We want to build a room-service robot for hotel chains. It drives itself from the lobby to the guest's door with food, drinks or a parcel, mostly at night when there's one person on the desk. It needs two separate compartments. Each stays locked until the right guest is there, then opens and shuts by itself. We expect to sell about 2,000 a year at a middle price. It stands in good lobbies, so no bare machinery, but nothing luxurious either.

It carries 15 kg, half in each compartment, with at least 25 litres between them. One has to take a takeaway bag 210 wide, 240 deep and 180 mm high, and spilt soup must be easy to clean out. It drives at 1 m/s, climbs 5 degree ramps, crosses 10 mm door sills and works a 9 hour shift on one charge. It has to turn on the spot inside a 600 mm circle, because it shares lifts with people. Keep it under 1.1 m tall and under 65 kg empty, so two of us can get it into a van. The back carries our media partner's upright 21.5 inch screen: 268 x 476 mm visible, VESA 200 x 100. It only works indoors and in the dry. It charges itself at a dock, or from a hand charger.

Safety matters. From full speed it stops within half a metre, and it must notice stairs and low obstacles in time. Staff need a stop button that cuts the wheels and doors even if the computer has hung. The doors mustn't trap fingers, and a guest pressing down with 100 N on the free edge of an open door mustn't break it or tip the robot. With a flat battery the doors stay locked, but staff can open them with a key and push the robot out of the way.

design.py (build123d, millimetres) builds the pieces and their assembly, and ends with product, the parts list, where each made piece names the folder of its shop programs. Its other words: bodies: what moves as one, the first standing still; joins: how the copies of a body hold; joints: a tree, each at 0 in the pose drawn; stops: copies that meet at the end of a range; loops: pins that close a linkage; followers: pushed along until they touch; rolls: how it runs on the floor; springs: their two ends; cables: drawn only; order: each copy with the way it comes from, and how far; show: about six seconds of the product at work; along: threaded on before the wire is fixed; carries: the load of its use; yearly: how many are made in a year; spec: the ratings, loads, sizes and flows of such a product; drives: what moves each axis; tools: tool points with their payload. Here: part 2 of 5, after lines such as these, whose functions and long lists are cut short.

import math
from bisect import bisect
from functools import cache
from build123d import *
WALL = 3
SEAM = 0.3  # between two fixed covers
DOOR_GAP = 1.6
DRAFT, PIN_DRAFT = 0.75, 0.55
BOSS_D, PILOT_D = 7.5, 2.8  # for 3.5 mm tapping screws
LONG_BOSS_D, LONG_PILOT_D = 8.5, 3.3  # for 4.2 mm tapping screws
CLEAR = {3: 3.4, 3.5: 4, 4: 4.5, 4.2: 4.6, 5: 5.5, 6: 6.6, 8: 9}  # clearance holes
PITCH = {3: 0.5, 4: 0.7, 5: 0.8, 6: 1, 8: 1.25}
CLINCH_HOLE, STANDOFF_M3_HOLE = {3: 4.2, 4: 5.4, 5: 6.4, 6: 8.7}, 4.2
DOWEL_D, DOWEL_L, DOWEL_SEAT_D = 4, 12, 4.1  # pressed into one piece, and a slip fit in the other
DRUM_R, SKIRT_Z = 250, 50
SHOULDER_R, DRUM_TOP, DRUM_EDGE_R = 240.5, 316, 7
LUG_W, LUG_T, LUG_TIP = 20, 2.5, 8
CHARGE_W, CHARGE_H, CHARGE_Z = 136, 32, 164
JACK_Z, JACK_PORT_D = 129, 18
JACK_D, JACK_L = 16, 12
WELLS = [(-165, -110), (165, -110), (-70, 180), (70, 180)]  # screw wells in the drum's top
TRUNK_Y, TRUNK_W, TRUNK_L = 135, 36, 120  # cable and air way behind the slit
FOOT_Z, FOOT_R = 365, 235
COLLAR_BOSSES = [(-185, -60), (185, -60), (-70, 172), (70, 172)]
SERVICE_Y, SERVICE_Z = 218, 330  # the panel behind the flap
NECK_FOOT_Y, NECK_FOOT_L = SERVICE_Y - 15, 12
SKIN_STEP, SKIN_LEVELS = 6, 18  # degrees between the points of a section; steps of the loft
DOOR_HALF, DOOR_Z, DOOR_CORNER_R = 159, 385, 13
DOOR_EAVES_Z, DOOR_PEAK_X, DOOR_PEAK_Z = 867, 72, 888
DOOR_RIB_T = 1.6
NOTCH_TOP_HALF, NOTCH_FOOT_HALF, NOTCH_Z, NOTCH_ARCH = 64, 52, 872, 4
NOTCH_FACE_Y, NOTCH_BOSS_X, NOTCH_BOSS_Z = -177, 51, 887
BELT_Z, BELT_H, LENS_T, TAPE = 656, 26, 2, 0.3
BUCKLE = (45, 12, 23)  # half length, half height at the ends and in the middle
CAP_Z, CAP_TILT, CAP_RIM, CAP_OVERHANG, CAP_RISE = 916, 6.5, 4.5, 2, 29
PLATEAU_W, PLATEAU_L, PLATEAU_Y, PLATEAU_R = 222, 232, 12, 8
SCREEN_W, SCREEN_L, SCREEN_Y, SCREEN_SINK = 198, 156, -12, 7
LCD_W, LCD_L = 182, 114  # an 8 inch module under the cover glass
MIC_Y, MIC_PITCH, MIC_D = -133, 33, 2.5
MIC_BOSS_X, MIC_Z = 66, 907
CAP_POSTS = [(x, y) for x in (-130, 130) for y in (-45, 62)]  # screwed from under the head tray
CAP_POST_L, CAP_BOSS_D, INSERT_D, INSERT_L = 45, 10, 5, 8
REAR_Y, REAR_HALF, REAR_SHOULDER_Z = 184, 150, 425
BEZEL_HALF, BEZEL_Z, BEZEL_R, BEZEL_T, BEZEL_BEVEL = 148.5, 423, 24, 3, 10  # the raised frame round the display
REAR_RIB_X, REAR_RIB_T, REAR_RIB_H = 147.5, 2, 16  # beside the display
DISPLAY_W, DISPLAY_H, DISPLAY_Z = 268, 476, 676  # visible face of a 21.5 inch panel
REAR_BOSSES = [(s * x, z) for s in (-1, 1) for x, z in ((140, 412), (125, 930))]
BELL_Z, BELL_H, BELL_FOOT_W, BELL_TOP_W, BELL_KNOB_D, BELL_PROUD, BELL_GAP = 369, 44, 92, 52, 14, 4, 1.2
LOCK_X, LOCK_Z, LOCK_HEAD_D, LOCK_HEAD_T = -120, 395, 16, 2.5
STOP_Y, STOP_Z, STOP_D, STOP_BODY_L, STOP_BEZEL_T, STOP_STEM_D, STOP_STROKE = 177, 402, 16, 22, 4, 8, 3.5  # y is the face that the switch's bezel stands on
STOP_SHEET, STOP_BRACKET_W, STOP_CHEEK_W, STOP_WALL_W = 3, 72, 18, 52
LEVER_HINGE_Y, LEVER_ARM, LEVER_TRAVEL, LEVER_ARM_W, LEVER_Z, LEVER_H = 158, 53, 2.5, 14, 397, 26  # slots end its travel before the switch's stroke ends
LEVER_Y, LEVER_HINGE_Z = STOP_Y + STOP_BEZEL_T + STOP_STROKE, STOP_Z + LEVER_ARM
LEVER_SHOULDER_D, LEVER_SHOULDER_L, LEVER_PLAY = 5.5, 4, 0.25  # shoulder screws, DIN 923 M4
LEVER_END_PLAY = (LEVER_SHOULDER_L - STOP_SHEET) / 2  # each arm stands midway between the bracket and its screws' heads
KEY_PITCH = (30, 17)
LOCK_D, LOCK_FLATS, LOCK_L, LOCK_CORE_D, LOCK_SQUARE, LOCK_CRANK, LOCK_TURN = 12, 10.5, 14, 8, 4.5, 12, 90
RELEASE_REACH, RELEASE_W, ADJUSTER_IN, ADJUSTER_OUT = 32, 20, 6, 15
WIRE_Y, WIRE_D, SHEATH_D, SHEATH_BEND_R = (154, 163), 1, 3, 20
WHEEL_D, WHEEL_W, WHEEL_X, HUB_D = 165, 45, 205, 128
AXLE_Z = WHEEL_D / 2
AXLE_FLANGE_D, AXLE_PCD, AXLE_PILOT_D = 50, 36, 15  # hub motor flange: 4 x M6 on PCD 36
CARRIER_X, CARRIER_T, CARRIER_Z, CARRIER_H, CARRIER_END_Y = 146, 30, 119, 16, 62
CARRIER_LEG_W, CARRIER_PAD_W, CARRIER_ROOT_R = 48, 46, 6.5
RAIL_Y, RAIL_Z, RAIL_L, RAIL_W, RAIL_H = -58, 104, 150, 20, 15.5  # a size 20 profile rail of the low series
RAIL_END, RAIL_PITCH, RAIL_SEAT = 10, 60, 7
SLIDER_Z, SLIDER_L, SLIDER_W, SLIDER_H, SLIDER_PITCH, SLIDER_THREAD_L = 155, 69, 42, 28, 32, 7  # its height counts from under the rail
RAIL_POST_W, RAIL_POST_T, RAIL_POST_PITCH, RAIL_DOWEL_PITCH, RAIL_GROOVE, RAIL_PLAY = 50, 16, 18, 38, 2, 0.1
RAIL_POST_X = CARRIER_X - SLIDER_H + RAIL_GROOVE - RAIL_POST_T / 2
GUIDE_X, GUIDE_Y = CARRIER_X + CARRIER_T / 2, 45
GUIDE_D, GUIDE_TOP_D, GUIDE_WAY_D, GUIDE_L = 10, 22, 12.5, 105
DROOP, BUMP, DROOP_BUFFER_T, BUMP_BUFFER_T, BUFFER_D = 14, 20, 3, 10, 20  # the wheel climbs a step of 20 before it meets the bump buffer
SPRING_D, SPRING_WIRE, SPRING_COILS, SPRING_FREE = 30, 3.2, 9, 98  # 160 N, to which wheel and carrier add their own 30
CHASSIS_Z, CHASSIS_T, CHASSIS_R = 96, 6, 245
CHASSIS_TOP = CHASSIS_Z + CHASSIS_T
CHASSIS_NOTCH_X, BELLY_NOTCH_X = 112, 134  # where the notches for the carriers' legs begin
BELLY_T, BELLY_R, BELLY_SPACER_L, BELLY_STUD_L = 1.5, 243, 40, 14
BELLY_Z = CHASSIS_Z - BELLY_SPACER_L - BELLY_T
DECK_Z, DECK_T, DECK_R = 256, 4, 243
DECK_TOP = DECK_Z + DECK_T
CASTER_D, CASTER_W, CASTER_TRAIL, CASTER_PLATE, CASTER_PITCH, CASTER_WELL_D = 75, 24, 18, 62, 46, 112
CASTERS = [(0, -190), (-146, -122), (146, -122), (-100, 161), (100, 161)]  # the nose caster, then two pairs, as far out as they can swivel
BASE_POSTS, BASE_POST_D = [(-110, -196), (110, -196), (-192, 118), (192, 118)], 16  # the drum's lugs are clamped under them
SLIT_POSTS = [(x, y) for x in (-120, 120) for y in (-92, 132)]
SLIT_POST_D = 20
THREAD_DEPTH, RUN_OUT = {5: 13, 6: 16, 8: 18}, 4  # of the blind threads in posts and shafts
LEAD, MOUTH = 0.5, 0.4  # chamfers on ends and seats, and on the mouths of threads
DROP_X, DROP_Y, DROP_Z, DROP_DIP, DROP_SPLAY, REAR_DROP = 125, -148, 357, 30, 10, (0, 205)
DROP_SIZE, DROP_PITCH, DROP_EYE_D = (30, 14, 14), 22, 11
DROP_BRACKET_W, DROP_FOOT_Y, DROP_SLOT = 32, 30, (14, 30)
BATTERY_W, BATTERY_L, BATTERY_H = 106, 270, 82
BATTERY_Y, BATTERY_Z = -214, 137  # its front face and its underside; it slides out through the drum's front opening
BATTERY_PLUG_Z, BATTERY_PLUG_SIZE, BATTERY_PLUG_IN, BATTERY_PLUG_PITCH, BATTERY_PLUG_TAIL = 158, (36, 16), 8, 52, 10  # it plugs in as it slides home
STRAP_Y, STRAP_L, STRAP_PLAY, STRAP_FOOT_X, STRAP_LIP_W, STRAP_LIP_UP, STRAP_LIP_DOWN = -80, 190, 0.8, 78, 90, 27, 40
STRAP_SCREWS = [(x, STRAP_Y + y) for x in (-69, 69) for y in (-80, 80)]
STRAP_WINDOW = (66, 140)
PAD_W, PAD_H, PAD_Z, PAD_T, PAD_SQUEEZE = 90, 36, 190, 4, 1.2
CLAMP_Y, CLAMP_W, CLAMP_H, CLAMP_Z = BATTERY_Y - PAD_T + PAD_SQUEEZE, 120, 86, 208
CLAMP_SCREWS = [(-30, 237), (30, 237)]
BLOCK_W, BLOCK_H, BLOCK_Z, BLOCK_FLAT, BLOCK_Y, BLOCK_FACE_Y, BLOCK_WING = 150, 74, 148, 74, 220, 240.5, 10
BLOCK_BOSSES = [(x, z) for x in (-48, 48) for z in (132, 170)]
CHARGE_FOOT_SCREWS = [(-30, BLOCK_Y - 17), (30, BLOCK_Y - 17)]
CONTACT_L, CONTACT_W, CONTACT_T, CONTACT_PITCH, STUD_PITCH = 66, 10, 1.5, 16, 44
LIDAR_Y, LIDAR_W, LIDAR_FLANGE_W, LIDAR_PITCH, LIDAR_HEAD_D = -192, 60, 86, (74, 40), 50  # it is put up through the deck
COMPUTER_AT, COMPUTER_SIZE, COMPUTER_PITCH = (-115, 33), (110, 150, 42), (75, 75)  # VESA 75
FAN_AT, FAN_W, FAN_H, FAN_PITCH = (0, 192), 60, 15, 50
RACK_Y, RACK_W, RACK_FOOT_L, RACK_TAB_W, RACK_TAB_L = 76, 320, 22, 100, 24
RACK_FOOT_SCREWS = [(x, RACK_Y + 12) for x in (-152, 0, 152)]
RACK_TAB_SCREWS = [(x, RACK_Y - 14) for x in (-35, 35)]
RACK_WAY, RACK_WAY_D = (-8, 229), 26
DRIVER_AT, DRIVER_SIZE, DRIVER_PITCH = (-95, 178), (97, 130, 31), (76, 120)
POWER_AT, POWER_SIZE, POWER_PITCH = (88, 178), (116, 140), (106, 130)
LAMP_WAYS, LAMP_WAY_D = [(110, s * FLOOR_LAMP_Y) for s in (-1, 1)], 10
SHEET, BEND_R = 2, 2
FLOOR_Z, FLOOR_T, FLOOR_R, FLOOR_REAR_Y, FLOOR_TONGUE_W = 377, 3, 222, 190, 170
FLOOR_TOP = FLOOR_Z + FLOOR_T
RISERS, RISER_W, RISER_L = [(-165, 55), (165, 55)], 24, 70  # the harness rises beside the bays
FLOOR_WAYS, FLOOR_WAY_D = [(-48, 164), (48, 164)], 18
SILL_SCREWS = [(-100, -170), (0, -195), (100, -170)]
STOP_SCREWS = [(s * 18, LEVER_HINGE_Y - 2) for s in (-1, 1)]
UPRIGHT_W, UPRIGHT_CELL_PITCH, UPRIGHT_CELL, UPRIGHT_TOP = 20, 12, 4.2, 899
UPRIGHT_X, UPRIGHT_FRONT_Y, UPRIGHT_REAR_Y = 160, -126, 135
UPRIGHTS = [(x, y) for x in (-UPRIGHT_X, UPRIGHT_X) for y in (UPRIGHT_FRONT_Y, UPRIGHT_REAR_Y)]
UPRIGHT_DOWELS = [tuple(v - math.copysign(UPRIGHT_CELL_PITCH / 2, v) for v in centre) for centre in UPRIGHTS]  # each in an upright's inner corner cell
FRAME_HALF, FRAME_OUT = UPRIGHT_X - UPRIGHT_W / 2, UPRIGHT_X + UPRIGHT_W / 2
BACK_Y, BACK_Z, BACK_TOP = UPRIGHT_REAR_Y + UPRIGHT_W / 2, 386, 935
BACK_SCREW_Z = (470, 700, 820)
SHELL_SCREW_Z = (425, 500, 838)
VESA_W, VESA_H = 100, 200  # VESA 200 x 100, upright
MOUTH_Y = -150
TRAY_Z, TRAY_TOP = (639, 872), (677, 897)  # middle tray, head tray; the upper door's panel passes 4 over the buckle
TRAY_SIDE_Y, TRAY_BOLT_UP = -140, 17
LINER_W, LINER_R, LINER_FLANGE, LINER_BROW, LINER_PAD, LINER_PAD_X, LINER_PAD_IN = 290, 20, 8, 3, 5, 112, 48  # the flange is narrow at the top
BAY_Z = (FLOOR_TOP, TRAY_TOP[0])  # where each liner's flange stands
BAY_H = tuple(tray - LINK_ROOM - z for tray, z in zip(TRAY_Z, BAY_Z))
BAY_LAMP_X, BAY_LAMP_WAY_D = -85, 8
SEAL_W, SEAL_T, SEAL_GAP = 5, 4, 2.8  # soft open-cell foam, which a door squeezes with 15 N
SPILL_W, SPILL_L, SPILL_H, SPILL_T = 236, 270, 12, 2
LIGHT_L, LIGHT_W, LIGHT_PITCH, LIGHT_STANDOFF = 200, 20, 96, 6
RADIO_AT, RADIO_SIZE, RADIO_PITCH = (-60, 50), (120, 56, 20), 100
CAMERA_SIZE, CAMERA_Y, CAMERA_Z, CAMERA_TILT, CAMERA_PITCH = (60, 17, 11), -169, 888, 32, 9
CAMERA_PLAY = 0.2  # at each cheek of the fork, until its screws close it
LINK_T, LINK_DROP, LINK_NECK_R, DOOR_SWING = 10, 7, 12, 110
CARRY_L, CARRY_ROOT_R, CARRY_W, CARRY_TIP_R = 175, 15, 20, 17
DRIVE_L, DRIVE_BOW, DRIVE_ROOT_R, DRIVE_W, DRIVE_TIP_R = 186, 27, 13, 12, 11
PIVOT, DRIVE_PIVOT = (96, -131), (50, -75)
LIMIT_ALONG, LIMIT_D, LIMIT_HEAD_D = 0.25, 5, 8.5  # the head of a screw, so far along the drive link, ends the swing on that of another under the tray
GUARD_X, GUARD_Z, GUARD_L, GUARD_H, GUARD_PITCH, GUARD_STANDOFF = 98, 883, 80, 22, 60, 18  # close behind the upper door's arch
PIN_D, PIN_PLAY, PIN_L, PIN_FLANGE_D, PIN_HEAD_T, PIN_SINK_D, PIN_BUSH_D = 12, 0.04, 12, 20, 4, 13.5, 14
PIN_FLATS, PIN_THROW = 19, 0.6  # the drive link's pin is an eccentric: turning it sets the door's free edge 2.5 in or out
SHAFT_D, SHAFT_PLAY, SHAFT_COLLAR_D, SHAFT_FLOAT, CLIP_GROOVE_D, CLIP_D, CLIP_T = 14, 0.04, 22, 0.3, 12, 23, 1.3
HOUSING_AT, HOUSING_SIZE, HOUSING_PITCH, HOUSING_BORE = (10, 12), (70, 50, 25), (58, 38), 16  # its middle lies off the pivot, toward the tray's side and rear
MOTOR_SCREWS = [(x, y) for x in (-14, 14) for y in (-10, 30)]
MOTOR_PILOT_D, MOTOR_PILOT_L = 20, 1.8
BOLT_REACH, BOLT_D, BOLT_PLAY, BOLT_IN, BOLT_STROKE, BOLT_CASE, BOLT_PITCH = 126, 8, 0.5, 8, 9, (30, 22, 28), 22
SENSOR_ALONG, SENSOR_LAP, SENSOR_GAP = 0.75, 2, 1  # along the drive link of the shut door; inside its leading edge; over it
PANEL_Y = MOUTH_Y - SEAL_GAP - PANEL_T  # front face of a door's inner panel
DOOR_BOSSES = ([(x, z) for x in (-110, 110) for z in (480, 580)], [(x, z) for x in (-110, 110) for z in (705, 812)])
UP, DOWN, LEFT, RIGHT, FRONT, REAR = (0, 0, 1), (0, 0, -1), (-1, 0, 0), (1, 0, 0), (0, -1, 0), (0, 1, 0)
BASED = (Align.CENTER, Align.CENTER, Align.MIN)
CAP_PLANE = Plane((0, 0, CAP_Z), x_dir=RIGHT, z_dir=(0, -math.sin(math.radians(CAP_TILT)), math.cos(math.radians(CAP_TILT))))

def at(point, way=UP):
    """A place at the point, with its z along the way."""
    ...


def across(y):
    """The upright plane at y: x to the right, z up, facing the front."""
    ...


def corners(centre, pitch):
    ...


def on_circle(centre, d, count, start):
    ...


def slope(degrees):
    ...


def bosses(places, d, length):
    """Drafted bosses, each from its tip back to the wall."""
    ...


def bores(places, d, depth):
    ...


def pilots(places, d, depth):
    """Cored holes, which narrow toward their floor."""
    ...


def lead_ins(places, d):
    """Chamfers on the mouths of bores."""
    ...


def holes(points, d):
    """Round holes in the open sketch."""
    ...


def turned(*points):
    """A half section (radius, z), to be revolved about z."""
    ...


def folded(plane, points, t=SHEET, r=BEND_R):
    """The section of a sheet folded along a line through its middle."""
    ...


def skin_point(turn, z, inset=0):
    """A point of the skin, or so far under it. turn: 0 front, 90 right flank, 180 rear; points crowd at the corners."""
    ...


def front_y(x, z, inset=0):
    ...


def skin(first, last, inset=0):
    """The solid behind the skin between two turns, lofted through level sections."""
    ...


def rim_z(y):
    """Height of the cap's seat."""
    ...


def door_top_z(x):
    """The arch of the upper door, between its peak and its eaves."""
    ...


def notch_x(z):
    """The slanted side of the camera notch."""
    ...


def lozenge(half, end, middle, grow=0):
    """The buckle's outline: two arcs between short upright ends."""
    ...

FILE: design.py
# ================================================================ doors and camera notch
def door_outline(bay):
    with BuildSketch() as outline:
        if bay == 0:
            top = BELT_Z - BELT_H / 2 - DOOR_GAP
            with Locations((0, (DOOR_Z + top) / 2)):
                Rectangle(2 * DOOR_HALF, top - DOOR_Z)
            fillet(outline.vertices().group_by(Axis.Y)[0], DOOR_CORNER_R)
        else:
            foot, arch_x, low = BELT_Z + BELT_H / 2 + DOOR_GAP, (DOOR_PEAK_X + DOOR_HALF) / 2, NOTCH_Z - DOOR_GAP
            with BuildLine():
                Polyline((-DOOR_HALF, DOOR_EAVES_Z), (-DOOR_HALF, foot), (DOOR_HALF, foot), (DOOR_HALF, DOOR_EAVES_Z))
                for s in (-1, 1):
                    ThreePointArc((s * DOOR_HALF, DOOR_EAVES_Z), (s * arch_x, door_top_z(arch_x)), (s * DOOR_PEAK_X, DOOR_PEAK_Z))
                    Polyline((s * DOOR_PEAK_X, DOOR_PEAK_Z), (s * (notch_x(DOOR_PEAK_Z) + DOOR_GAP), DOOR_PEAK_Z), (s * (notch_x(low) + DOOR_GAP), low))
                ThreePointArc((-notch_x(low) - DOOR_GAP, low), (0, low + NOTCH_ARCH), (notch_x(low) + DOOR_GAP, low))
            make_face()
            fillet([outline.vertices().sort_by_distance((s * DOOR_HALF, DOOR_EAVES_Z))[0] for s in (-1, 1)], 5)
        with Locations((0, BELT_Z)):
            add(lozenge(*BUCKLE, DOOR_GAP), mode=Mode.SUBTRACT)
    return across(MOUTH_Y + 10) * outline.sketch


def door_outside():
    return skin(-78, 78)


@cache
def door_stock(bay):
    """All that lies before a door's inner face, with its bosses and ribs; the outer face is still uncut."""
    with BuildPart() as stock:
        extrude(door_outline(bay), amount=110, dir=FRONT)
        add(skin(-78, 78, WALL), mode=Mode.SUBTRACT)
        for x, z in DOOR_BOSSES[bay]:
            tip = [at((x, PANEL_Y, z), FRONT)]
            bosses(tip, BOSS_D, 40)
            pilots(tip, PILOT_D, PANEL_Y - front_y(x, z, 2.1))
        for z in sorted({z for _, z in DOOR_BOSSES[bay]}):  # ribs across the door
            z += 16 if z < BAY_Z[bay] + BAY_H[bay] / 2 else -16
            with BuildSketch(across(PANEL_Y - 5)):
                with Locations((0, z)):
                    Rectangle(2 * DOOR_HALF - 40, DOOR_RIB_T - 0.3)
            extrude(amount=35, taper=-0.5)
    return stock.part


def door(bay):
    with BuildPart() as panel:
        add(door_stock(bay))
        add(door_outside(), mode=Mode.INTERSECT)
    return panel.part


def make_lower_door():
    return door(0)


def make_upper_door():
    return door(1)


def make_camera_window():
    top = rim_z(NOTCH_FACE_Y) - SEAM
    with BuildPart() as window:
        with BuildSketch(across(NOTCH_FACE_Y)) as outline:
            with BuildLine():
                Polyline((-NOTCH_FOOT_HALF, NOTCH_Z), (-notch_x(top), top), (notch_x(top), top), (NOTCH_FOOT_HALF, NOTCH_Z))
                ThreePointArc((-NOTCH_FOOT_HALF, NOTCH_Z), (0, NOTCH_Z + NOTCH_ARCH), (NOTCH_FOOT_HALF, NOTCH_Z))
            make_face()
            fillet(outline.vertices().group_by(Axis.Y)[0], 2)
        extrude(amount=WALL, dir=REAR)
        tips = [at((s * NOTCH_BOSS_X, MOUTH_Y, NOTCH_BOSS_Z), FRONT) for s in (-1, 1)]
        bosses(tips, BOSS_D, MOUTH_Y - NOTCH_FACE_Y - 1)
        pilots(tips, PILOT_D, MOUTH_Y - NOTCH_FACE_Y - WALL)
    return window.part


# ================================================================ cap
FACETS = [(-30, 30), (30, 60), (60, 120), (120, 150), (150, 210), (210, 240), (240, 300), (300, 330)]  # sides and corners, by turn


def cap_ring(lift, inset):
    """The body's outline at the cap's seat, lifted straight up."""
    def point(turn):
        p = skin_point(turn, CAP_Z, inset)
        for _ in range(3):
            p = skin_point(turn, rim_z(p.Y), inset)
        return Vector(p.X, p.Y, rim_z(p.Y) + lift)

    def tangent(turn):
        return (point(turn + 0.1) - point(turn - 0.1)) * (SKIN_STEP / 0.2)

    runs = [range(a, b + 1, SKIN_STEP) for a, b in FACETS]
    return Wire([Edge.make_spline([point(t) for t in run], [tangent(run[0]), tangent(run[-1])], parameters=list(range(len(run))), scale=False) for run in runs])


def plateau_ring(lift):
    x, r = PLATEAU_W / 2 - PLATEAU_R, PLATEAU_R
    centres = [Vector(x, PLATEAU_Y - PLATEAU_L / 2 + r), Vector(x, PLATEAU_Y + PLATEAU_L / 2 - r), Vector(-x, PLATEAU_Y + PLATEAU_L / 2 - r), Vector(-x, PLATEAU_Y - PLATEAU_L / 2 + r)]
    edges = []
    for k, centre in enumerate(centres):
        a, b, c = (Vector(0, -r).rotate(Axis.Z, 90 * k + step) for step in (0, 45, 90))
        edges += [Edge.make_line(centres[k - 1] + a, centre + a), Edge.make_three_point_arc(centre + a, centre + b, centre + c)]
    return CAP_PLANE.offset(lift) * Wire(edges)


SCREEN_SEAT = CAP_PLANE.offset(CAP_RISE - SCREEN_SINK)
CAP_BOSS_Z = TRAY_Z[1] + SHEET + CAP_POST_L


def screen_pit(grow):
    with BuildPart() as pit:
        with BuildSketch(SCREEN_SEAT.offset(-grow)):
            with Locations((0, SCREEN_Y)):
                RectangleRounded(SCREEN_W + 1.5 + 1.2 * grow, SCREEN_L + 1.5 + 1.2 * grow, 5 + 0.6 * grow)
        extrude(amount=SCREEN_SINK + 2 + grow, taper=-22)
    return pit.part


@cache
def cap_outside():
    with BuildPart() as outside:
        add(Solid.make_loft([cap_ring(-50, -CAP_OVERHANG - 7), cap_ring(CAP_RIM, -CAP_OVERHANG), plateau_ring(CAP_RISE)], ruled=True))
        add(screen_pit(0), mode=Mode.SUBTRACT)
    return outside.part


@cache
def cap_stock():
    """All that lies over the cap's inner face, with its bosses; the outer face is still uncut."""
    with BuildPart() as room:
        add(Solid.make_loft([cap_ring(-2, 0.8), cap_ring(CAP_RIM - 2.2, 1.4), plateau_ring(CAP_RISE - WALL)], ruled=True))
        add(screen_pit(WALL), mode=Mode.SUBTRACT)
    with BuildPart() as stock:
        with Locations(CAP_PLANE):
            Box(2 * DRUM_R, 2 * DRUM_R, 2 * CAP_RISE, align=BASED)
        add(room.part, mode=Mode.SUBTRACT)
        for x, y in CAP_POSTS:  # bosses for the inserts
            tip = [at((x, y, CAP_BOSS_Z))]
            bosses(tip, CAP_BOSS_D, 40)
            pilots(tip, INSERT_D, rim_z(y) + 19.5 - CAP_BOSS_Z)
        tips = [at((s * MIC_BOSS_X, MIC_Y, MIC_Z)) for s in (-1, 1)]
        bosses(tips, BOSS_D, 20)
        pilots(tips, PILOT_D, 8)
        with BuildSketch(SCREEN_SEAT.offset(-WALL - 1)):
            with Locations((0, SCREEN_Y)):
                RectangleRounded(LCD_W + 4, LCD_L + 4, 3)
        extrude(amount=WALL + 2, taper=CAP_TILT + 3, mode=Mode.SUBTRACT)
        bores([at(((k - 1.5) * MIC_PITCH, MIC_Y, rim_z(MIC_Y))) for k in range(4)], MIC_D, CAP_RISE)
    return stock.part


def make_cap():
    with BuildPart() as cap:
        add(cap_stock())
        add(cap_outside(), mode=Mode.INTERSECT)
    return cap.part


# ================================================================ rear panel and stop key
def rear_shoulder(inset):
    """The cone that leads from the round foot to the flat back."""
    rise, run = REAR_SHOULDER_Z - FOOT_Z, FOOT_R - REAR_Y
    shift = inset * math.hypot(rise, run) / rise
    with BuildPart() as cone:
        with Locations((0, 0, FOOT_Z - rise / 2)):
            Cone(FOOT_R + run / 2 - shift, REAR_Y - run / 2 - shift, 2 * rise, align=BASED)
    return cone.part


def rear_body(inset):
    with BuildPart() as body:
        with Locations((0, REAR_Y - inset, FOOT_Z - 30)):
            Box(2 * DRUM_R, 60, 640, align=(Align.CENTER, Align.MAX, Align.MIN))
        add(rear_shoulder(inset))
        with BuildSketch(across(REAR_Y - inset)):
            with Locations((0, BEZEL_Z + inset)):
                RectangleRounded(2 * (BEZEL_HALF - inset), 550, BEZEL_R - inset, align=(Align.CENTER, Align.MIN))
        extrude(amount=BEZEL_T, dir=REAR, taper=BEZEL_BEVEL)
    return body.part


def bell(grow, y, skirt=0):
    """The key's outline; the skirt carries its sides on downward."""
    foot, top, half = BELL_Z - grow - skirt, BELL_Z + BELL_H + grow, BELL_FOOT_W / 2 + 1.5 * grow + skirt * (BELL_FOOT_W - BELL_TOP_W) / 2 / BELL_H
    with BuildSketch(Plane((0, y, 0), x_dir=LEFT, z_dir=REAR)) as outline:
        Polygon((-half, foot), (half, foot), (BELL_TOP_W / 2 + 0.65 * grow, top), (-BELL_TOP_W / 2 - 0.65 * grow, top), align=None)
        fillet(outline.vertices().group_by(Axis.Y)[-1], 17 + grow)
        fillet(outline.vertices().group_by(Axis.Y)[0], 3 + grow)
        with Locations((0, BELL_Z + BELL_H)):
            Circle(BELL_KNOB_D / 2 + grow)
    return outline.sketch


LOCK_PLACE = at((LOCK_X, REAR_Y, LOCK_Z), REAR)


def lock_section(grow):
    """Two flats keep the lock from turning."""
    with BuildSketch() as section:
        Circle(LOCK_D / 2 + grow)
        Rectangle(LOCK_FLATS + 2 * grow, 2 * LOCK_D, mode=Mode.INTERSECT)
    return section.sketch


def make_rear_panel():
    with BuildPart() as panel:
        add(rear_body(0))
        add(rear_body(WALL), mode=Mode.SUBTRACT)
        with Locations((0, REAR_Y - 2 * WALL, FOOT_Z + SEAM)):
            Box(2 * REAR_HALF - 2 * SEAM, 100, rim_z(REAR_Y - WALL) - FOOT_Z - 2 * SEAM, align=(Align.CENTER, Align.MIN, Align.MIN), mode=Mode.INTERSECT)
        with BuildSketch(across(REAR_Y + BEZEL_T)):
            with Locations((0, DISPLAY_Z)):
                RectangleRounded(DISPLAY_W, DISPLAY_H, 3)
        extrude(amount=WALL, mode=Mode.SUBTRACT)
        with BuildSketch(across(REAR_Y - WALL)):
            with Locations((-REAR_RIB_X, DISPLAY_Z), (REAR_RIB_X, DISPLAY_Z)):
                Rectangle(REAR_RIB_T, DISPLAY_H + 30)
        extrude(amount=REAR_RIB_H, taper=DRAFT)
        extrude(bell(BELL_GAP, REAR_Y - 2 * WALL, 10), amount=70, dir=REAR, mode=Mode.SUBTRACT)
        extrude(LOCK_PLACE * lock_section(0.1), amount=WALL, dir=FRONT, mode=Mode.SUBTRACT)
        for x, z in REAR_BOSSES:
            tip, length = [at((x, BACK_Y + SHEET, z), REAR)], REAR_Y + BEZEL_T * (z > BEZEL_Z) - BACK_Y - SHEET
            bosses(tip, LONG_BOSS_D, length - 1)
            pilots(tip, LONG_PILOT_D, length - WALL)
    return panel.part


KEY_SCREWS = corners((0, LEVER_Z), KEY_PITCH)


def bell_body(grow):
    with BuildPart() as body:
        extrude(bell(grow + 0.5, REAR_Y - 4), amount=60, taper=1.2)
    return body.part


def make_stop_key():
    """A bell that is pressed to stop the robot. The stop stays latched, however often it is pressed, until the start button behind the flap resets it."""
    with BuildPart() as room:
        add(bell_body(-2))
        add(rear_shoulder(2.2 - BELL_PROUD), mode=Mode.INTERSECT)
    with BuildPart() as key:
        add(bell_body(0))
        add([rear_shoulder(0.3), room.part], mode=Mode.SUBTRACT)
        for x, z in KEY_SCREWS:  # bosses that stand on the lever
            tip, shoulder_y = [at((x, LEVER_Y + STOP_SHEET, z), REAR)], REAR_Y + (FOOT_R - REAR_Y) * (REAR_SHOULDER_Z - z) / (REAR_SHOULDER_Z - FOOT_Z)
            bosses(tip, BOSS_D - 0.5, 40)
            pilots(tip, PILOT_D, shoulder_y + 0.5 - LEVER_Y - STOP_SHEET)
        add(rear_shoulder(-BELL_PROUD), mode=Mode.INTERSECT)
    return key.part


# ================================================================ cargo bays
def liner_pads(bay):
    return [(x, z) for x in (-LINER_PAD_X, LINER_PAD_X) for z in (BAY_Z[bay] + LINER_PAD_IN, BAY_Z[bay] + BAY_H[bay] - LINER_PAD_IN)]


def liner_outline(bay, grow, y):
    """The box's outline at its mouth, grown all round; under the door's links it grows by the brow at most."""
    foot, top = BAY_Z[bay] + LINER_FLANGE - grow, BAY_Z[bay] + BAY_H[bay] - LINER_BROW + min(grow, LINER_BROW)
    with BuildSketch(Plane((0, y, (foot + top) / 2), x_dir=LEFT, z_dir=REAR)) as outline:
        RectangleRounded(LINER_W + 2 * grow, top - foot, LINER_R + grow)
    return outline.sketch


LINER_DEPTH = BACK_Y - LINER_PAD - MOUTH_Y


def lamp_lead_z(bay):
    return BAY_Z[bay] + BAY_H[bay] - LINER_BROW - 14


def liner(bay):
    with BuildPart() as box:
        extrude(liner_outline(bay, 0, MOUTH_Y), amount=LINER_DEPTH, taper=DRAFT)
        extrude(liner_outline(bay, LINER_FLANGE, MOUTH_Y), amount=WALL)
        extrude(liner_outline(bay, -WALL, MOUTH_Y), amount=LINER_DEPTH - WALL, taper=DRAFT, mode=Mode.SUBTRACT)
        pads = [at((x, BACK_Y, z), FRONT) for x, z in liner_pads(bay)]
        bosses(pads, 10, LINER_PAD + 1)
        bores(pads, CLEAR[4], LINER_PAD + WALL)
        bosses([at((0, BACK_Y, BAY_Z[bay] + BAY_H[bay] / 2), FRONT)], 5, LINER_PAD + 1)  # a fifth pad in the middle of the back wall
        bores([at((BAY_LAMP_X, BACK_Y, lamp_lead_z(bay)), FRONT)], BAY_LAMP_WAY_D, LINER_PAD + WALL)
    return box.part


def make_lower_liner():
    return liner(0)


def make_upper_liner():
    return liner(1)


def seal(bay):
    width, height, r = LINER_W - 2 * WALL, BAY_H[bay] - LINER_FLANGE - LINER_BROW - 2 * WALL, LINER_R - WALL  # the bay's clear mouth
    with BuildPart() as frame:
        with BuildSketch():
            RectangleRounded(width + 2 * SEAL_W, height + 2 * SEAL_W, r + SEAL_W)
            RectangleRounded(width, height, r, mode=Mode.SUBTRACT)
        extrude(amount=SEAL_T)
    return frame.part


def make_lower_seal():
    return seal(0)


def make_upper_seal():
    return seal(1)


def make_spill_tray():
    with BuildPart() as tray:
        with BuildSketch():
            RectangleRounded(SPILL_W, SPILL_L, 16)
        extrude(amount=SPILL_H, taper=-15)
        with BuildSketch(Plane.XY.offset(SPILL_T)):
            RectangleRounded(SPILL_W - 1.5 * SPILL_T, SPILL_L - 1.5 * SPILL_T, 16 - 0.75 * SPILL_T)
        extrude(amount=SPILL_H, taper=-15, mode=Mode.SUBTRACT)
    return tray.part


# ================================================================ base frame
GUIDES = [(s * GUIDE_X, GUIDE_Y) for s in (-1, 1)]
RAIL_POST_SCREWS, RAIL_DOWELS = (corners((0, RAIL_Y), (2 * RAIL_POST_X, pitch)) for pitch in (RAIL_POST_PITCH, RAIL_DOWEL_PITCH))
RAIL_FOOT_SCREWS, INNER_SPACERS = RAIL_POST_SCREWS[::2], RAIL_POST_SCREWS[1::2]  # a screw and a belly spacer hold each rail post's foot
DECK_SCREWS, BELLY_SPACERS = RAIL_POST_SCREWS + BASE_POSTS, INNER_SPACERS + BASE_POSTS
RAIL_SCREW_Z = [RAIL_Z + RAIL_END + k * RAIL_PITCH for k in range(3)]
SLIDER_HOLES = corners((0, SLIDER_Z), (SLIDER_PITCH, SLIDER_PITCH))
CASTER_SCREWS = [p for centre in CASTERS for p in corners(centre, (CASTER_PITCH, CASTER_PITCH))]
DROP_HOLES = [(s * DROP_PITCH / 2, 0) for s in (-1, 1)]
DROP_MOUNTS = [Pos(s * DROP_X, DROP_Y) * Rot(0, 0, s * DROP_SPLAY) for s in (-1, 1)]
DROP_FEET = [tuple((mount * Pos(x, DROP_FOOT_Y)).position)[:2] for mount in DROP_MOUNTS for x, _ in DROP_HOLES]
DROP_SEAT = Pos(0, 0, DROP_Z) * Rot(DROP_DIP - 90, 0, 0)  # the middle of a sensor's face on its bracket; it looks along -z
DROP_SENSORS = [*(mount * DROP_SEAT for mount in DROP_MOUNTS), Pos(*REAR_DROP, BELLY_Z + BELLY_T)]
COMPUTER_SCREWS, DRIVER_SCREWS, POWER_SCREWS = corners(COMPUTER_AT, COMPUTER_PITCH), corners(DRIVER_AT, DRIVER_PITCH), corners(POWER_AT, POWER_PITCH)
LIDAR_SCREWS, FAN_SCREWS = corners((0, LIDAR_Y), LIDAR_PITCH), corners(FAN_AT, (FAN_PITCH, FAN_PITCH))
BATTERY_PLUG_SCREWS = [(s * BATTERY_PLUG_PITCH / 2, BATTERY_PLUG_Z) for s in (-1, 1)]
AXLE_HOLES = on_circle((0, 0), AXLE_PCD, 4, 45)


def wheel_bays(notch_x, front_y=-WHEEL_D / 2 - 8):
    """Notches in the open sketch for both wheels and their carriers' legs."""
    bay_x, rear_y = CARRIER_X + CARRIER_T + 3, WHEEL_D / 2 + 8
    for s in (-1, 1):
        with Locations((s * (bay_x + 60), (front_y + rear_y) / 2)):
            RectangleRounded(120, rear_y - front_y, 8, mode=Mode.SUBTRACT)
        with Locations((s * (notch_x + 50), 0)):
            RectangleRounded(100, CARRIER_LEG_W + 16, 5, mode=Mode.SUBTRACT)


def make_chassis_plate():
    with BuildPart() as plate:
        with BuildSketch():
            Circle(CHASSIS_R)
            wheel_bays(CHASSIS_NOTCH_X)
            with Locations((0, -45)):
                RectangleRounded(84, 200, 12, mode=Mode.SUBTRACT)
            with Locations((0, 143)):
                RectangleRounded(104, 74, 12, mode=Mode.SUBTRACT)
            holes(GUIDES + DECK_SCREWS, CLEAR[6])
            holes(CASTER_SCREWS, 6)
            holes(STRAP_SCREWS + RACK_FOOT_SCREWS, 5)
            holes(CHARGE_FOOT_SCREWS, 4)
            holes(RAIL_DOWELS, DOWEL_D)
        extrude(amount=CHASSIS_T)
    return plate.part


def make_belly_plate():
    """Closes the underside; the casters swivel in its openings."""
    with BuildPart() as plate:
        with BuildSketch():
            Circle(BELLY_R)
            wheel_bays(BELLY_NOTCH_X, CASTERS[1][1])
            for x, y in CASTERS:
                SlotCenterPoint((1.2 * x, 1.2 * y), (x, y), CASTER_WELL_D, mode=Mode.SUBTRACT)
            with Locations(*[(x, y + math.copysign(LUG_TIP + 40, y)) for x, y in BASE_POSTS]):
                RectangleRounded(LUG_W + 4, 80, 2, mode=Mode.SUBTRACT)
            holes(BELLY_SPACERS, CLEAR[6])
            with Locations(REAR_DROP):
                holes(DROP_HOLES, CLEAR[3])
            holes([REAR_DROP], DROP_EYE_D)
            holes(LAMP_WAYS, LAMP_WAY_D)
        extrude(amount=BELLY_T)
    return plate.part


def make_deck_plate():
    with BuildPart() as plate:
        with BuildSketch():
            Circle(DECK_R)
            with Locations((0, TRUNK_Y)):
                SlotOverall(TRUNK_L, TRUNK_W, mode=Mode.SUBTRACT)
            with Locations((0, LIDAR_Y)):
                RectangleRounded(LIDAR_W + 1, LIDAR_W + 1, 3, mode=Mode.SUBTRACT)
            holes([FAN_AT], FAN_W - 6)
            holes(DECK_SCREWS, CLEAR[6])
            holes(SLIT_POSTS, CLEAR[8])
            holes(WELLS, CLINCH_HOLE[5])
            holes(RACK_TAB_SCREWS, CLEAR[5])
            holes(COMPUTER_SCREWS, CLEAR[4])
            holes(FAN_SCREWS + LIDAR_SCREWS, 4)
        extrude(amount=DECK_T)
    return plate.part


def make_electrics_panel():
    """Stands on the chassis by its foot, and is tied to the deck by a tab."""
    y, low, high = RACK_Y - SHEET / 2, CHASSIS_TOP + SHEET / 2, DECK_Z - SHEET / 2
    shoulder = DECK_Z - 3 * SHEET
    with BuildPart() as panel:
        extrude(folded(Plane.YZ, [(RACK_Y + RACK_FOOT_L, low), (y, low), (y, shoulder)]), amount=RACK_W / 2, both=True)
        extrude(folded(Plane.YZ, [(y, shoulder), (y, high), (RACK_Y - RACK_TAB_L, high)]), amount=RACK_TAB_W / 2, both=True)
        with BuildSketch(across(RACK_Y)):
            with Locations((0, BATTERY_PLUG_Z)):
                RectangleRounded(BATTERY_PLUG_SIZE[0] + 2, BATTERY_PLUG_SIZE[1] + 2, 3)
            for points, d in (([RACK_WAY], RACK_WAY_D), (DRIVER_SCREWS + BATTERY_PLUG_SCREWS, CLINCH_HOLE[4]), (POWER_SCREWS, STANDOFF_M3_HOLE)):
                with Locations(*points):
                    Circle(d / 2)
        extrude(amount=SHEET, mode=Mode.SUBTRACT)
        bores([at((x, y, CHASSIS_TOP)) for x, y in RACK_FOOT_SCREWS], CLEAR[5], SHEET)
        bores([at((x, y, DECK_Z), DOWN) for x, y in RACK_TAB_SCREWS], CLINCH_HOLE[5], SHEET)
    return panel.part


def blind_thread(place, d):
    """A tapped hole, with the drill's run-out and point beyond it."""
    core, depth = (d - PITCH[d]) / 2, THREAD_DEPTH[d]
    with BuildPart() as hole:
        revolve(turned((0, 0), (d / 2 + MOUTH, 0), (d / 2, MOUTH), (d / 2, depth), (core, depth), (core, depth + RUN_OUT), (0, depth + RUN_OUT + core * slope(20))), axis=Axis.Z)
    return place * hole.part


def post(profile, thread):
    """A turned post, tapped at both ends."""
    with BuildPart() as part:
        revolve(turned(*profile), axis=Axis.Z)
        add([blind_thread(at((0, 0, 0)), thread), blind_thread(at((0, 0, profile[-1][1]), DOWN), thread)], mode=Mode.SUBTRACT)
    return part.part


def plain_profile(d, length):
    return [(0, 0), (d / 2 - LEAD, 0), (d / 2, LEAD), (d / 2, length - LEAD), (d / 2 - LEAD, length), (0, length)]


BASE_POST_L, SLIT_POST_L = DECK_Z - CHASSIS_TOP, FLOOR_Z - DECK_TOP


def make_base_post():
    return post(plain_profile(BASE_POST_D, BASE_POST_L), 6)


def make_slit_post():
    return post(plain_profile(SLIT_POST_D, SLIT_POST_L), 8)

SHOULDER_Z = CARRIER_Z + CARRIER_H + BUMP + BUMP_BUFFER_T
GUIDE_TOP = CHASSIS_TOP + GUIDE_L


def guide_profile():
    low, high, step = GUIDE_D / 2, GUIDE_TOP_D / 2, SHOULDER_Z - CHASSIS_TOP
    return [(0, 0), (low - LEAD, 0), (low, LEAD), (low, step), (high, step), *plain_profile(GUIDE_TOP_D, GUIDE_L)[3:]]


def make_guide():
    """Its lower part stands free in the carrier's end and carries both buffers; its shoulder backs the whole bump buffer, and the spring stands round the upper part."""
    return post(guide_profile(), 6)


CARRIER_DROP = CARRIER_Z - AXLE_Z  # from the underside of the carrier's beam to the axle
CARRIER_PAD = (RAIL_Y, SLIDER_Z - AXLE_Z)
CARRIER_PAD_HOLES = corners(CARRIER_PAD, (SLIDER_PITCH, SLIDER_PITCH))


def carrier_outline():
    """Seen along the axle, which lies at the origin: a beam over the chassis, with a pad up to the slider and a leg down to the wheel."""
    nose, top = RAIL_Y - CARRIER_PAD_W / 2, CARRIER_DROP + CARRIER_H
    with BuildSketch() as outline:
        with Locations((nose, CARRIER_DROP)):
            Rectangle(CARRIER_END_Y - nose, CARRIER_H, align=Align.MIN)
            Rectangle(CARRIER_PAD_W, CARRIER_PAD[1] + CARRIER_PAD_W / 2 - CARRIER_DROP, align=Align.MIN)
        Circle(CARRIER_LEG_W / 2)
        Rectangle(CARRIER_LEG_W, top, align=(Align.CENTER, Align.MIN))
        roots = [(-CARRIER_LEG_W / 2, CARRIER_DROP), (CARRIER_LEG_W / 2, CARRIER_DROP), (nose + CARRIER_PAD_W, top)]
        fillet([outline.vertices().sort_by_distance(point)[0] for point in roots] + outline.vertices().group_by(Axis.Y)[-1], CARRIER_ROOT_R)
        fillet([outline.vertices().sort_by_distance((nose, CARRIER_DROP))[0], *outline.vertices().group_by(Axis.X)[-1]], 1)
    return outline.sketch


def make_wheel_carrier():
    """It is the same from both faces, and so serves both sides."""
    with BuildPart() as carrier:
        extrude(carrier_outline(), amount=-CARRIER_T)
        bores([at((x, y, 0), DOWN) for x, y in AXLE_HOLES], CLEAR[6], CARRIER_T)
        bores([at((x, y, 0), DOWN) for x, y in CARRIER_PAD_HOLES], CLEAR[5], CARRIER_T)
        bores([at((0, 0, 0), DOWN)], AXLE_PILOT_D, CARRIER_T)
        lead_ins([at((0, 0, 0), DOWN), at((0, 0, -CARRIER_T))], AXLE_PILOT_D)
        way = [at((GUIDE_Y, CARRIER_DROP + CARRIER_H, -CARRIER_T / 2), FRONT)]
        bores(way, GUIDE_WAY_D, CARRIER_H)
        lead_ins(way, GUIDE_WAY_D)
    return carrier.part


RAIL_DOWEL_IN = DOWEL_L - CHASSIS_T + 2


def make_rail_post():
    """Stands on two dowels between chassis and deck; its groove sets the rail upright."""
    with BuildPart() as bar:
        Box(RAIL_POST_T, RAIL_POST_W, BASE_POST_L, align=BASED)
        with Locations((RAIL_POST_T / 2, 0, 0)):
            Box(2 * RAIL_GROOVE, RAIL_W + RAIL_PLAY, BASE_POST_L, align=BASED, mode=Mode.SUBTRACT)
        bores([at((RAIL_POST_T / 2, 0, z - CHASSIS_TOP), LEFT) for z in RAIL_SCREW_Z], 5, RAIL_POST_T)
        add([blind_thread(at((0, s * RAIL_POST_PITCH / 2, z), way), 6) for s in (-1, 1) for z, way in ((0, UP), (BASE_POST_L, DOWN))], mode=Mode.SUBTRACT)
        seats = [at((0, s * RAIL_DOWEL_PITCH / 2, 0)) for s in (-1, 1)]
        bores(seats, DOWEL_SEAT_D, RAIL_DOWEL_IN)
        lead_ins(seats, DOWEL_SEAT_D)
    return bar.part


SPRING_FITTED = GUIDE_TOP - CARRIER_Z - CARRIER_H


def make_spring():
    with BuildPart() as spring:
        with BuildSketch():
            Circle(SPRING_D / 2)
            Circle(SPRING_D / 2 - SPRING_WIRE, mode=Mode.SUBTRACT)
        extrude(amount=SPRING_FITTED)
    return spring.part


TRAY_H = BATTERY_Z - CHASSIS_TOP
STRAP_H = TRAY_H + BATTERY_H + STRAP_PLAY - SHEET  # from its feet to the underside of its top


def hat(y, side, height):
    """A hat section whose feet stand on z = 0; side and height reach to the middle of its sheet."""
    return folded(across(y), [(-STRAP_FOOT_X, SHEET / 2), (-side, SHEET / 2), (-side, height), (side, height), (side, SHEET / 2), (STRAP_FOOT_X, SHEET / 2)])


def make_battery_tray():
    """The slideway from the drum's front opening; its feet share the strap's screws."""
    with BuildPart() as way:
        extrude(hat(BATTERY_Y, (BATTERY_W - SHEET) / 2, TRAY_H - SHEET / 2), amount=BATTERY_L, dir=REAR)
        with BuildSketch(Plane.XY.offset(TRAY_H)):
            with Locations((0, STRAP_Y)):
                RectangleRounded(STRAP_WINDOW[0], BATTERY_L - 50, 12)
        extrude(amount=-SHEET, mode=Mode.SUBTRACT)
        bores([at((x, y, 0)) for x, y in STRAP_SCREWS], CLEAR[5], SHEET)
    return way.part


def make_battery_strap():
    """A tunnel over the battery. Its rear lip stops the battery, and its front lip takes the clamp."""
    top, front, rear = STRAP_H + SHEET / 2, CLAMP_Y + SHEET / 2, BATTERY_Y + BATTERY_L + SHEET / 2
    with BuildPart() as strap:
        extrude(hat(STRAP_Y, (BATTERY_W + SHEET) / 2 + STRAP_PLAY, top), amount=STRAP_L / 2, both=True)
        extrude(folded(Plane.YZ, [(front, top + STRAP_LIP_UP), (front, top), (rear, top), (rear, top - STRAP_LIP_DOWN)]), amount=STRAP_LIP_W / 2, both=True)
        for plane, depth in ((Plane((0, STRAP_Y, top)), SHEET), (Plane((0, STRAP_Y, top / 2), x_dir=UP, z_dir=RIGHT), STRAP_FOOT_X)):  # windows in its top and sides
            with BuildSketch(plane):
                RectangleRounded(*STRAP_WINDOW, 12)
            extrude(amount=depth, both=True, mode=Mode.SUBTRACT)
        bores([at((x, y, 0)) for x, y in STRAP_SCREWS], CLEAR[5], SHEET)
        bores([at((x, CLAMP_Y, z - CHASSIS_TOP - SHEET), REAR) for x, z in CLAMP_SCREWS], CLINCH_HOLE[5], SHEET)
    return strap.part


def make_battery_clamp():
    with BuildPart() as clamp:
        with BuildSketch():
            RectangleRounded(CLAMP_W, CLAMP_H, 6)
            holes([(x, z - CLAMP_Z) for x, z in CLAMP_SCREWS], CLEAR[5])
        extrude(amount=SHEET)
    return clamp.part


def make_battery_pad():
    with BuildPart() as pad:
        with BuildSketch():
            RectangleRounded(PAD_W, PAD_H, 4)
        extrude(amount=PAD_T)
    return pad.part


def angle(width, foot, height):
    """A bracket whose upright has its rear face at y = 0, and whose foot points to the front."""
    extrude(folded(Plane.YZ, [(-foot, SHEET / 2), (-SHEET / 2, SHEET / 2), (-SHEET / 2, height)]), amount=width / 2, both=True)


def make_charge_bracket():
    with BuildPart() as bracket:
        angle(114, 26, BLOCK_BOSSES[1][1] + 12 - CHASSIS_TOP)
        bores([at((x, y - BLOCK_Y, 0)) for x, y in CHARGE_FOOT_SCREWS], CLEAR[4], SHEET)
        bores([at((x, 0, z - CHASSIS_TOP), FRONT) for x, z in BLOCK_BOSSES], CLEAR[3.5], SHEET)
        with BuildSketch(across(0)):
            with Locations((0, BLOCK_Z - CHASSIS_TOP)):
                RectangleRounded(68, 56, 5)
        extrude(amount=SHEET, mode=Mode.SUBTRACT)
    return bracket.part


def make_neck_bracket():
    with BuildPart() as bracket:
        angle(16, 22, SERVICE_Z + 8 - DRUM_TOP)
        bores([at((0, NECK_FOOT_Y - SERVICE_Y, 0))], CLEAR[3.5], SHEET)
        bores([at((0, 0, SERVICE_Z - DRUM_TOP), FRONT)], CLINCH_HOLE[4], SHEET)
    return bracket.part


def make_drop_bracket():
    """Hangs under the floor plate; its leg stands square to the sensor's beam."""
    top, toe = FLOOR_Z - SHEET / 2, (DROP_SEAT * Pos(0, 10, -SHEET / 2)).position
    with BuildPart() as bracket:
        extrude(folded(Plane.YZ, [(DROP_FOOT_Y + 7, top), (toe.Y - (top - toe.Z) * slope(DROP_DIP), top), (toe.Y, toe.Z)]), amount=DROP_BRACKET_W / 2, both=True)
        bores([at((x, DROP_FOOT_Y, FLOOR_Z), DOWN) for x, _ in DROP_HOLES], CLEAR[4], SHEET)
        bores([DROP_SEAT * Pos(x, y, -SHEET) for x, y in DROP_HOLES], CLEAR[3], SHEET)
        bores([DROP_SEAT * Pos(0, 0, -SHEET)], DROP_EYE_D, SHEET)
    return bracket.part


LEVER_SCREWS = [at((s * STOP_BRACKET_W / 2, LEVER_HINGE_Y, z), (s, 0, 0)) for s in (-1, 1) for z in (STOP_Z, LEVER_HINGE_Z)]  # its stop and its hinge, on each side


def make_stop_bracket():
    """A wall for the switch, and two cheeks for the lever."""
    t = STOP_SHEET
    x, y, z, top = (STOP_BRACKET_W - t) / 2, STOP_Y - t / 2, FLOOR_TOP + t / 2, LEVER_HINGE_Z + LEVER_ARM_W / 2
    with BuildPart() as bracket:
        extrude(folded(across(LEVER_HINGE_Y), [(-x, top), (-x, z), (x, z), (x, top)], t, t), amount=STOP_CHEEK_W / 2, both=True)
        extrude(folded(Plane.YZ, [(LEVER_HINGE_Y, z), (y, z), (y, STOP_Z + 13)], t, t), amount=STOP_WALL_W / 2, both=True)
        bores([at((x, y, FLOOR_TOP)) for x, y in STOP_SCREWS], CLEAR[4], t)
        bores([at((0, STOP_Y, STOP_Z), FRONT)], STOP_D + 0.2, t)
        bores([place * Pos(0, 0, -t) for place in LEVER_SCREWS], 4, t)
    return bracket.part


def make_stop_lever():
    """A stirrup round the bracket: its web carries the key, and lies on the switch's plunger."""
    t = STOP_SHEET
    x, y, front = (STOP_BRACKET_W + t) / 2 + LEVER_END_PLAY, LEVER_Y + t / 2, LEVER_HINGE_Y - LEVER_ARM_W / 2
    with BuildPart() as lever:
        extrude(folded(Plane.XY.offset(LEVER_Z), [(-x, front), (-x, y), (x, y), (x, front)], t, t), amount=LEVER_H / 2, both=True)
        with BuildSketch(Plane.YZ.offset(-x), Plane.YZ.offset(x)):
            with Locations((LEVER_HINGE_Y, LEVER_HINGE_Z)):
                Circle(LEVER_ARM_W / 2)
                Rectangle(LEVER_ARM_W, LEVER_ARM, align=(Align.CENTER, Align.MAX))
        extrude(amount=t / 2, both=True)
        with BuildSketch(Plane.YZ):
            with Locations((LEVER_HINGE_Y, LEVER_HINGE_Z)):
                Circle((LEVER_SHOULDER_D + LEVER_PLAY) / 2)
            with Locations((LEVER_HINGE_Y + LEVER_TRAVEL / 2, STOP_Z)):
                SlotOverall(LEVER_SHOULDER_D + LEVER_TRAVEL, LEVER_SHOULDER_D + LEVER_PLAY)
        extrude(amount=x + t, both=True, mode=Mode.SUBTRACT)
        bores([at((x, LEVER_Y, z), REAR) for x, z in KEY_SCREWS], CLEAR[3.5], t)
    return lever.part


ADJUSTERS = [at((LOCK_X + RELEASE_REACH, y, LOCK_Z), RIGHT) for y in WIRE_Y]


def make_release_bracket():
    """Clamped under the lock's nut; its flange takes the adjusters of both Bowden cables."""
    x, y = LOCK_X + RELEASE_REACH - SHEET / 2, REAR_Y - WALL - SHEET / 2
    with BuildPart() as bracket:
        extrude(folded(Plane.XY.offset(LOCK_Z), [(LOCK_X - RELEASE_W / 2, y), (x, y), (x, WIRE_Y[0] - 5)]), amount=RELEASE_W / 2, both=True)
        extrude(LOCK_PLACE * lock_section(0.1), amount=WALL + SHEET, dir=FRONT, mode=Mode.SUBTRACT)
        bores([place * Pos(0, 0, -SHEET) for place in ADJUSTERS], 4, SHEET)
    return bracket.part


CONTACT_Z = (CHARGE_Z - CONTACT_PITCH / 2, CHARGE_Z + CONTACT_PITCH / 2)
CONTACT_STUDS = [(s * STUD_PITCH / 2, z) for z in CONTACT_Z for s in (-1, 1)]


def charge_block_body(inset):
    y = BLOCK_FACE_Y - inset
    with BuildPart() as wings:
        with BuildSketch(Plane.XY.offset(BLOCK_Z)):
            Polygon((-BLOCK_W / 2, y - BLOCK_WING), (-BLOCK_W / 2, BLOCK_Y - 5), (BLOCK_W / 2, BLOCK_Y - 5), (BLOCK_W / 2, y - BLOCK_WING), (BLOCK_FLAT / 2, y), (-BLOCK_FLAT / 2, y), align=None)
        extrude(amount=BLOCK_H, both=True)
    with BuildPart() as body:
        with BuildSketch(Plane((0, BLOCK_Y, BLOCK_Z), x_dir=LEFT, z_dir=REAR)):
            RectangleRounded(BLOCK_W - 1 - 2 * inset, BLOCK_H - 2 * inset, 7 - inset)
        extrude(amount=BLOCK_FACE_Y - BLOCK_Y + 1, taper=1.5)
        add(wings.part, mode=Mode.INTERSECT)
    return body.part


def make_charge_block():
    """Carries the dock's two contacts and the socket for a hand charger."""
    with BuildPart() as block:
        add(charge_block_body(0))
        add(charge_block_body(WALL), mode=Mode.SUBTRACT)
        tips = [at((x, BLOCK_Y, z), REAR) for x, z in BLOCK_BOSSES]
        bosses(tips, BOSS_D, 16)
        pilots(tips, PILOT_D, 14)
        bores([at((x, BLOCK_FACE_Y, z), FRONT) for x, z in CONTACT_STUDS], CLEAR[3], WALL)
        bores([at((0, BLOCK_FACE_Y, JACK_Z), FRONT)], JACK_D + 0.2, WALL)
    return block.part


def make_charge_contact():
    with BuildPart() as contact:
        with BuildSketch():
            SlotOverall(CONTACT_L, CONTACT_W)
            holes([(s * STUD_PITCH / 2, 0) for s in (-1, 1)], 3)
        extrude(amount=CONTACT_T)
    return contact.part


# ================================================================ cargo frame
def make_floor_plate():
    with BuildPart() as plate:
        with BuildSketch():
            Circle(FLOOR_R)
            with Locations((0, BACK_Y + 12 + 50)):
                Rectangle(2 * FLOOR_R, 100, mode=Mode.SUBTRACT)
            with Locations((0, FLOOR_REAR_Y - 30)):
                RectangleRounded(FLOOR_TONGUE_W, 60, 6)
            with Locations(*RISERS):
                SlotOverall(RISER_L, RISER_W, rotation=90, mode=Mode.SUBTRACT)
            with Locations((0, 20)):
                RectangleRounded(170, 190, 20, mode=Mode.SUBTRACT)
            holes(FLOOR_WAYS, FLOOR_WAY_D)
            holes(SLIT_POSTS, CLEAR[8])
            holes(UPRIGHTS, CLEAR[6])
            holes(UPRIGHT_DOWELS, DOWEL_D)
            holes(COLLAR_BOSSES, CLEAR[4.2])
            holes(SILL_SCREWS + STOP_SCREWS, CLINCH_HOLE[4])
            holes(DROP_FEET, 4)
        extrude(amount=FLOOR_T)
    return plate.part


def upright_section():
    """A square with a screw port and four corner cells; every cross bolt clamps through solid metal."""
    with BuildSketch() as section:
        RectangleRounded(UPRIGHT_W, UPRIGHT_W, 1)
        with GridLocations(UPRIGHT_CELL_PITCH, UPRIGHT_CELL_PITCH, 2, 2):
            RectangleRounded(UPRIGHT_CELL, UPRIGHT_CELL, 0.5, mode=Mode.SUBTRACT)
        Circle(2.5, mode=Mode.SUBTRACT)
    return section.sketch


def upright_holes():
    """Height, way and diameter of each cross hole."""
    return [*[(z - FLOOR_TOP, RIGHT, CLEAR[3.5]) for z in SHELL_SCREW_Z], *[(z + TRAY_BOLT_UP - FLOOR_TOP, RIGHT, CLEAR[5]) for z in TRAY_Z], *[(z - FLOOR_TOP, REAR, CLEAR[5]) for z in BACK_SCREW_Z]]


def make_upright():
    with BuildPart() as upright:
        extrude(upright_section(), amount=UPRIGHT_TOP - FLOOR_TOP, dir=UP)
        bores([at((0, 0, 0))], 6, THREAD_DEPTH[6])
        for z, way, d in upright_holes():
            bores([at(Vector(0, 0, z) - Vector(way) * UPRIGHT_W / 2, way)], d, UPRIGHT_W)
    return upright.part


BACK_SCREWS = [(s * UPRIGHT_X, z) for s in (-1, 1) for z in BACK_SCREW_Z]
VESA_SCREWS = corners((0, DISPLAY_Z), (VESA_W, VESA_H))


def make_back_plate():
    """Braces the frame, and carries the liners before it and the display behind it."""
    with BuildPart() as plate:
        with BuildSketch():
            with Locations((0, (BACK_Z + BACK_TOP) / 2)):
                RectangleRounded(2 * FRAME_OUT, BACK_TOP - BACK_Z, 6)
            with Locations((0, 870)):
                RectangleRounded(150, 64, 12, mode=Mode.SUBTRACT)
            with Locations((0, BELT_Z - 12)):  # for the lower bolt's Bowden cable
                RectangleRounded(260, 104, 12, mode=Mode.SUBTRACT)
            with Locations((0, BACK_Z)):  # open to the foot, for the stop switch's plug
                RectangleRounded(150, 172, 12, mode=Mode.SUBTRACT)
            holes(BACK_SCREWS, CLINCH_HOLE[5])
            holes(VESA_SCREWS, CLEAR[4])
            holes(REAR_BOSSES, CLEAR[4.2])
            holes(liner_pads(0) + liner_pads(1), CLINCH_HOLE[4])
        extrude(amount=SHEET)
    return plate.part


DOOR_PINS = DRIVE_PIN, CARRY_PIN = [(x - length, y) for (x, y), length in ((DRIVE_PIVOT, DRIVE_L), (PIVOT, CARRY_L))]
PIN_SCREWS = [(DRIVE_PIN[0], DRIVE_PIN[1] + PIN_THROW), CARRY_PIN]
DRIVE_LINE = Edge.make_three_point_arc((0, 0), (-DRIVE_L / 2, DRIVE_BOW), (-DRIVE_L, 0))  # the drive link's middle, from its pivot
LIMIT_AT = DRIVE_LINE @ LIMIT_ALONG
LIMIT_STOP = tuple(LIMIT_AT.rotate(Axis.Z, DOOR_SWING + 2 * math.degrees(math.asin(LIMIT_HEAD_D / 2 / LIMIT_AT.length))) + DRIVE_PIVOT)[:2]
SENSOR_AT = tuple(DRIVE_LINE @ SENSOR_ALONG + DRIVE_PIVOT + (0, DRIVE_W / 2 - SENSOR_LAP))[:2]
GUARD_SCREWS = [(s * GUARD_X + k * GUARD_PITCH / 2, GUARD_Z) for s in (-1, 1) for k in (-1, 1)]
BOLT_AT = (PIVOT[0] - BOLT_REACH, PIVOT[1])
BOLT_HOLES = [(s * BOLT_PITCH / 2, 0) for s in (-1, 1)]
BOLT_SCREWS = [(BOLT_AT[0] + x, BOLT_AT[1] + y) for x, y in BOLT_HOLES]
HOUSING_HOLES, HOUSING_SEATS = corners(HOUSING_AT, HOUSING_PITCH), [(HOUSING_AT[0] + s * HOUSING_PITCH[0] / 2, HOUSING_AT[1]) for s in (-1, 1)]
HOUSING_SCREWS, HOUSING_DOWELS = ([(PIVOT[0] + x, PIVOT[1] + y) for x, y in pattern] for pattern in (HOUSING_HOLES, HOUSING_SEATS))
GEARBOX_SCREWS = [(DRIVE_PIVOT[0] + x, DRIVE_PIVOT[1] + y) for x, y in MOTOR_SCREWS]
RADIO_HOLES = [(s * RADIO_PITCH / 2, 0) for s in (-1, 1)]
RADIO_SCREWS = [(RADIO_AT[0] + x, RADIO_AT[1] + y) for x, y in RADIO_HOLES]
CAMERA_PLACE = Pos(0, CAMERA_Y, CAMERA_Z) * Rot(CAMERA_TILT, 0, 0) * at((0, 0, 0), FRONT)  # the middle of its face, with z along its view
CAMERA_HOLES = [at((s * CAMERA_SIZE[0] / 2, k * CAMERA_PITCH / 2, -CAMERA_SIZE[2] / 2), (s, 0, 0)) for s in (-1, 1) for k in (-1, 1)]  # in its ends, pointing outward
CHEEK_HOLES = [CAMERA_PLACE * hole * Pos(0, 0, CAMERA_PLAY) for hole in CAMERA_HOLES]
LIGHT_PLACES = [at((0, MOUTH_Y + SHEET, BELT_Z), FRONT), at((SHEET - FRAME_HALF, 0, BELT_Z), LEFT), at((FRAME_HALF - SHEET, 0, BELT_Z), RIGHT)]
LIGHT_SCREWS = [place * Pos(s * LIGHT_PITCH / 2, 0) for place in LIGHT_PLACES for s in (-1, 1)]


def tray_bolts(bay):
    """Places on the inner faces of a tray's side flanges, pointing outward."""
    return [at((math.copysign(FRAME_HALF - SHEET, x), y, TRAY_Z[bay] + TRAY_BOLT_UP), RIGHT if x > 0 else LEFT) for x, y in UPRIGHTS]


def tray(bay):
    """The pan over a bay, which carries that bay's door drive. A pilot bore and two dowel holes, made in one jig, place both pivots."""
    z, top, side, rear = TRAY_Z[bay], TRAY_TOP[bay], FRAME_HALF - SHEET / 2, BACK_Y - 1
    with BuildPart() as pan:
        extrude(folded(across(TRAY_SIDE_Y), [(-side, top), (-side, z + SHEET / 2), (side, z + SHEET / 2), (side, top)]), amount=rear - TRAY_SIDE_Y, dir=REAR)
        extrude(folded(Plane.YZ, [(MOUTH_Y + SHEET / 2, top), (MOUTH_Y + SHEET / 2, z + SHEET / 2), (TRAY_SIDE_Y, z + SHEET / 2)]), amount=FRAME_HALF - 8, both=True)
        with BuildSketch(Plane.XY.offset(z)):
            with Locations((BAY_LAMP_X, rear)):
                RectangleRounded(44, 50, 8)
            for points, d in (([PIVOT], SHAFT_COLLAR_D + 1), ([DRIVE_PIVOT], MOTOR_PILOT_D), (PIN_SCREWS, PIN_SINK_D + 1.5), ([SENSOR_AT], 8.3), ([BOLT_AT], BOLT_D + 1),
                              (HOUSING_SCREWS, CLEAR[5]), (HOUSING_DOWELS, DOWEL_SEAT_D), (GEARBOX_SCREWS, CLEAR[4]), (BOLT_SCREWS, CLEAR[3]), ([LIMIT_STOP], CLINCH_HOLE[LIMIT_D])):
                with Locations(*points):
                    Circle(d / 2)
        extrude(amount=SHEET, mode=Mode.SUBTRACT)
        bores(tray_bolts(bay), CLINCH_HOLE[5], SHEET)
    return pan.part
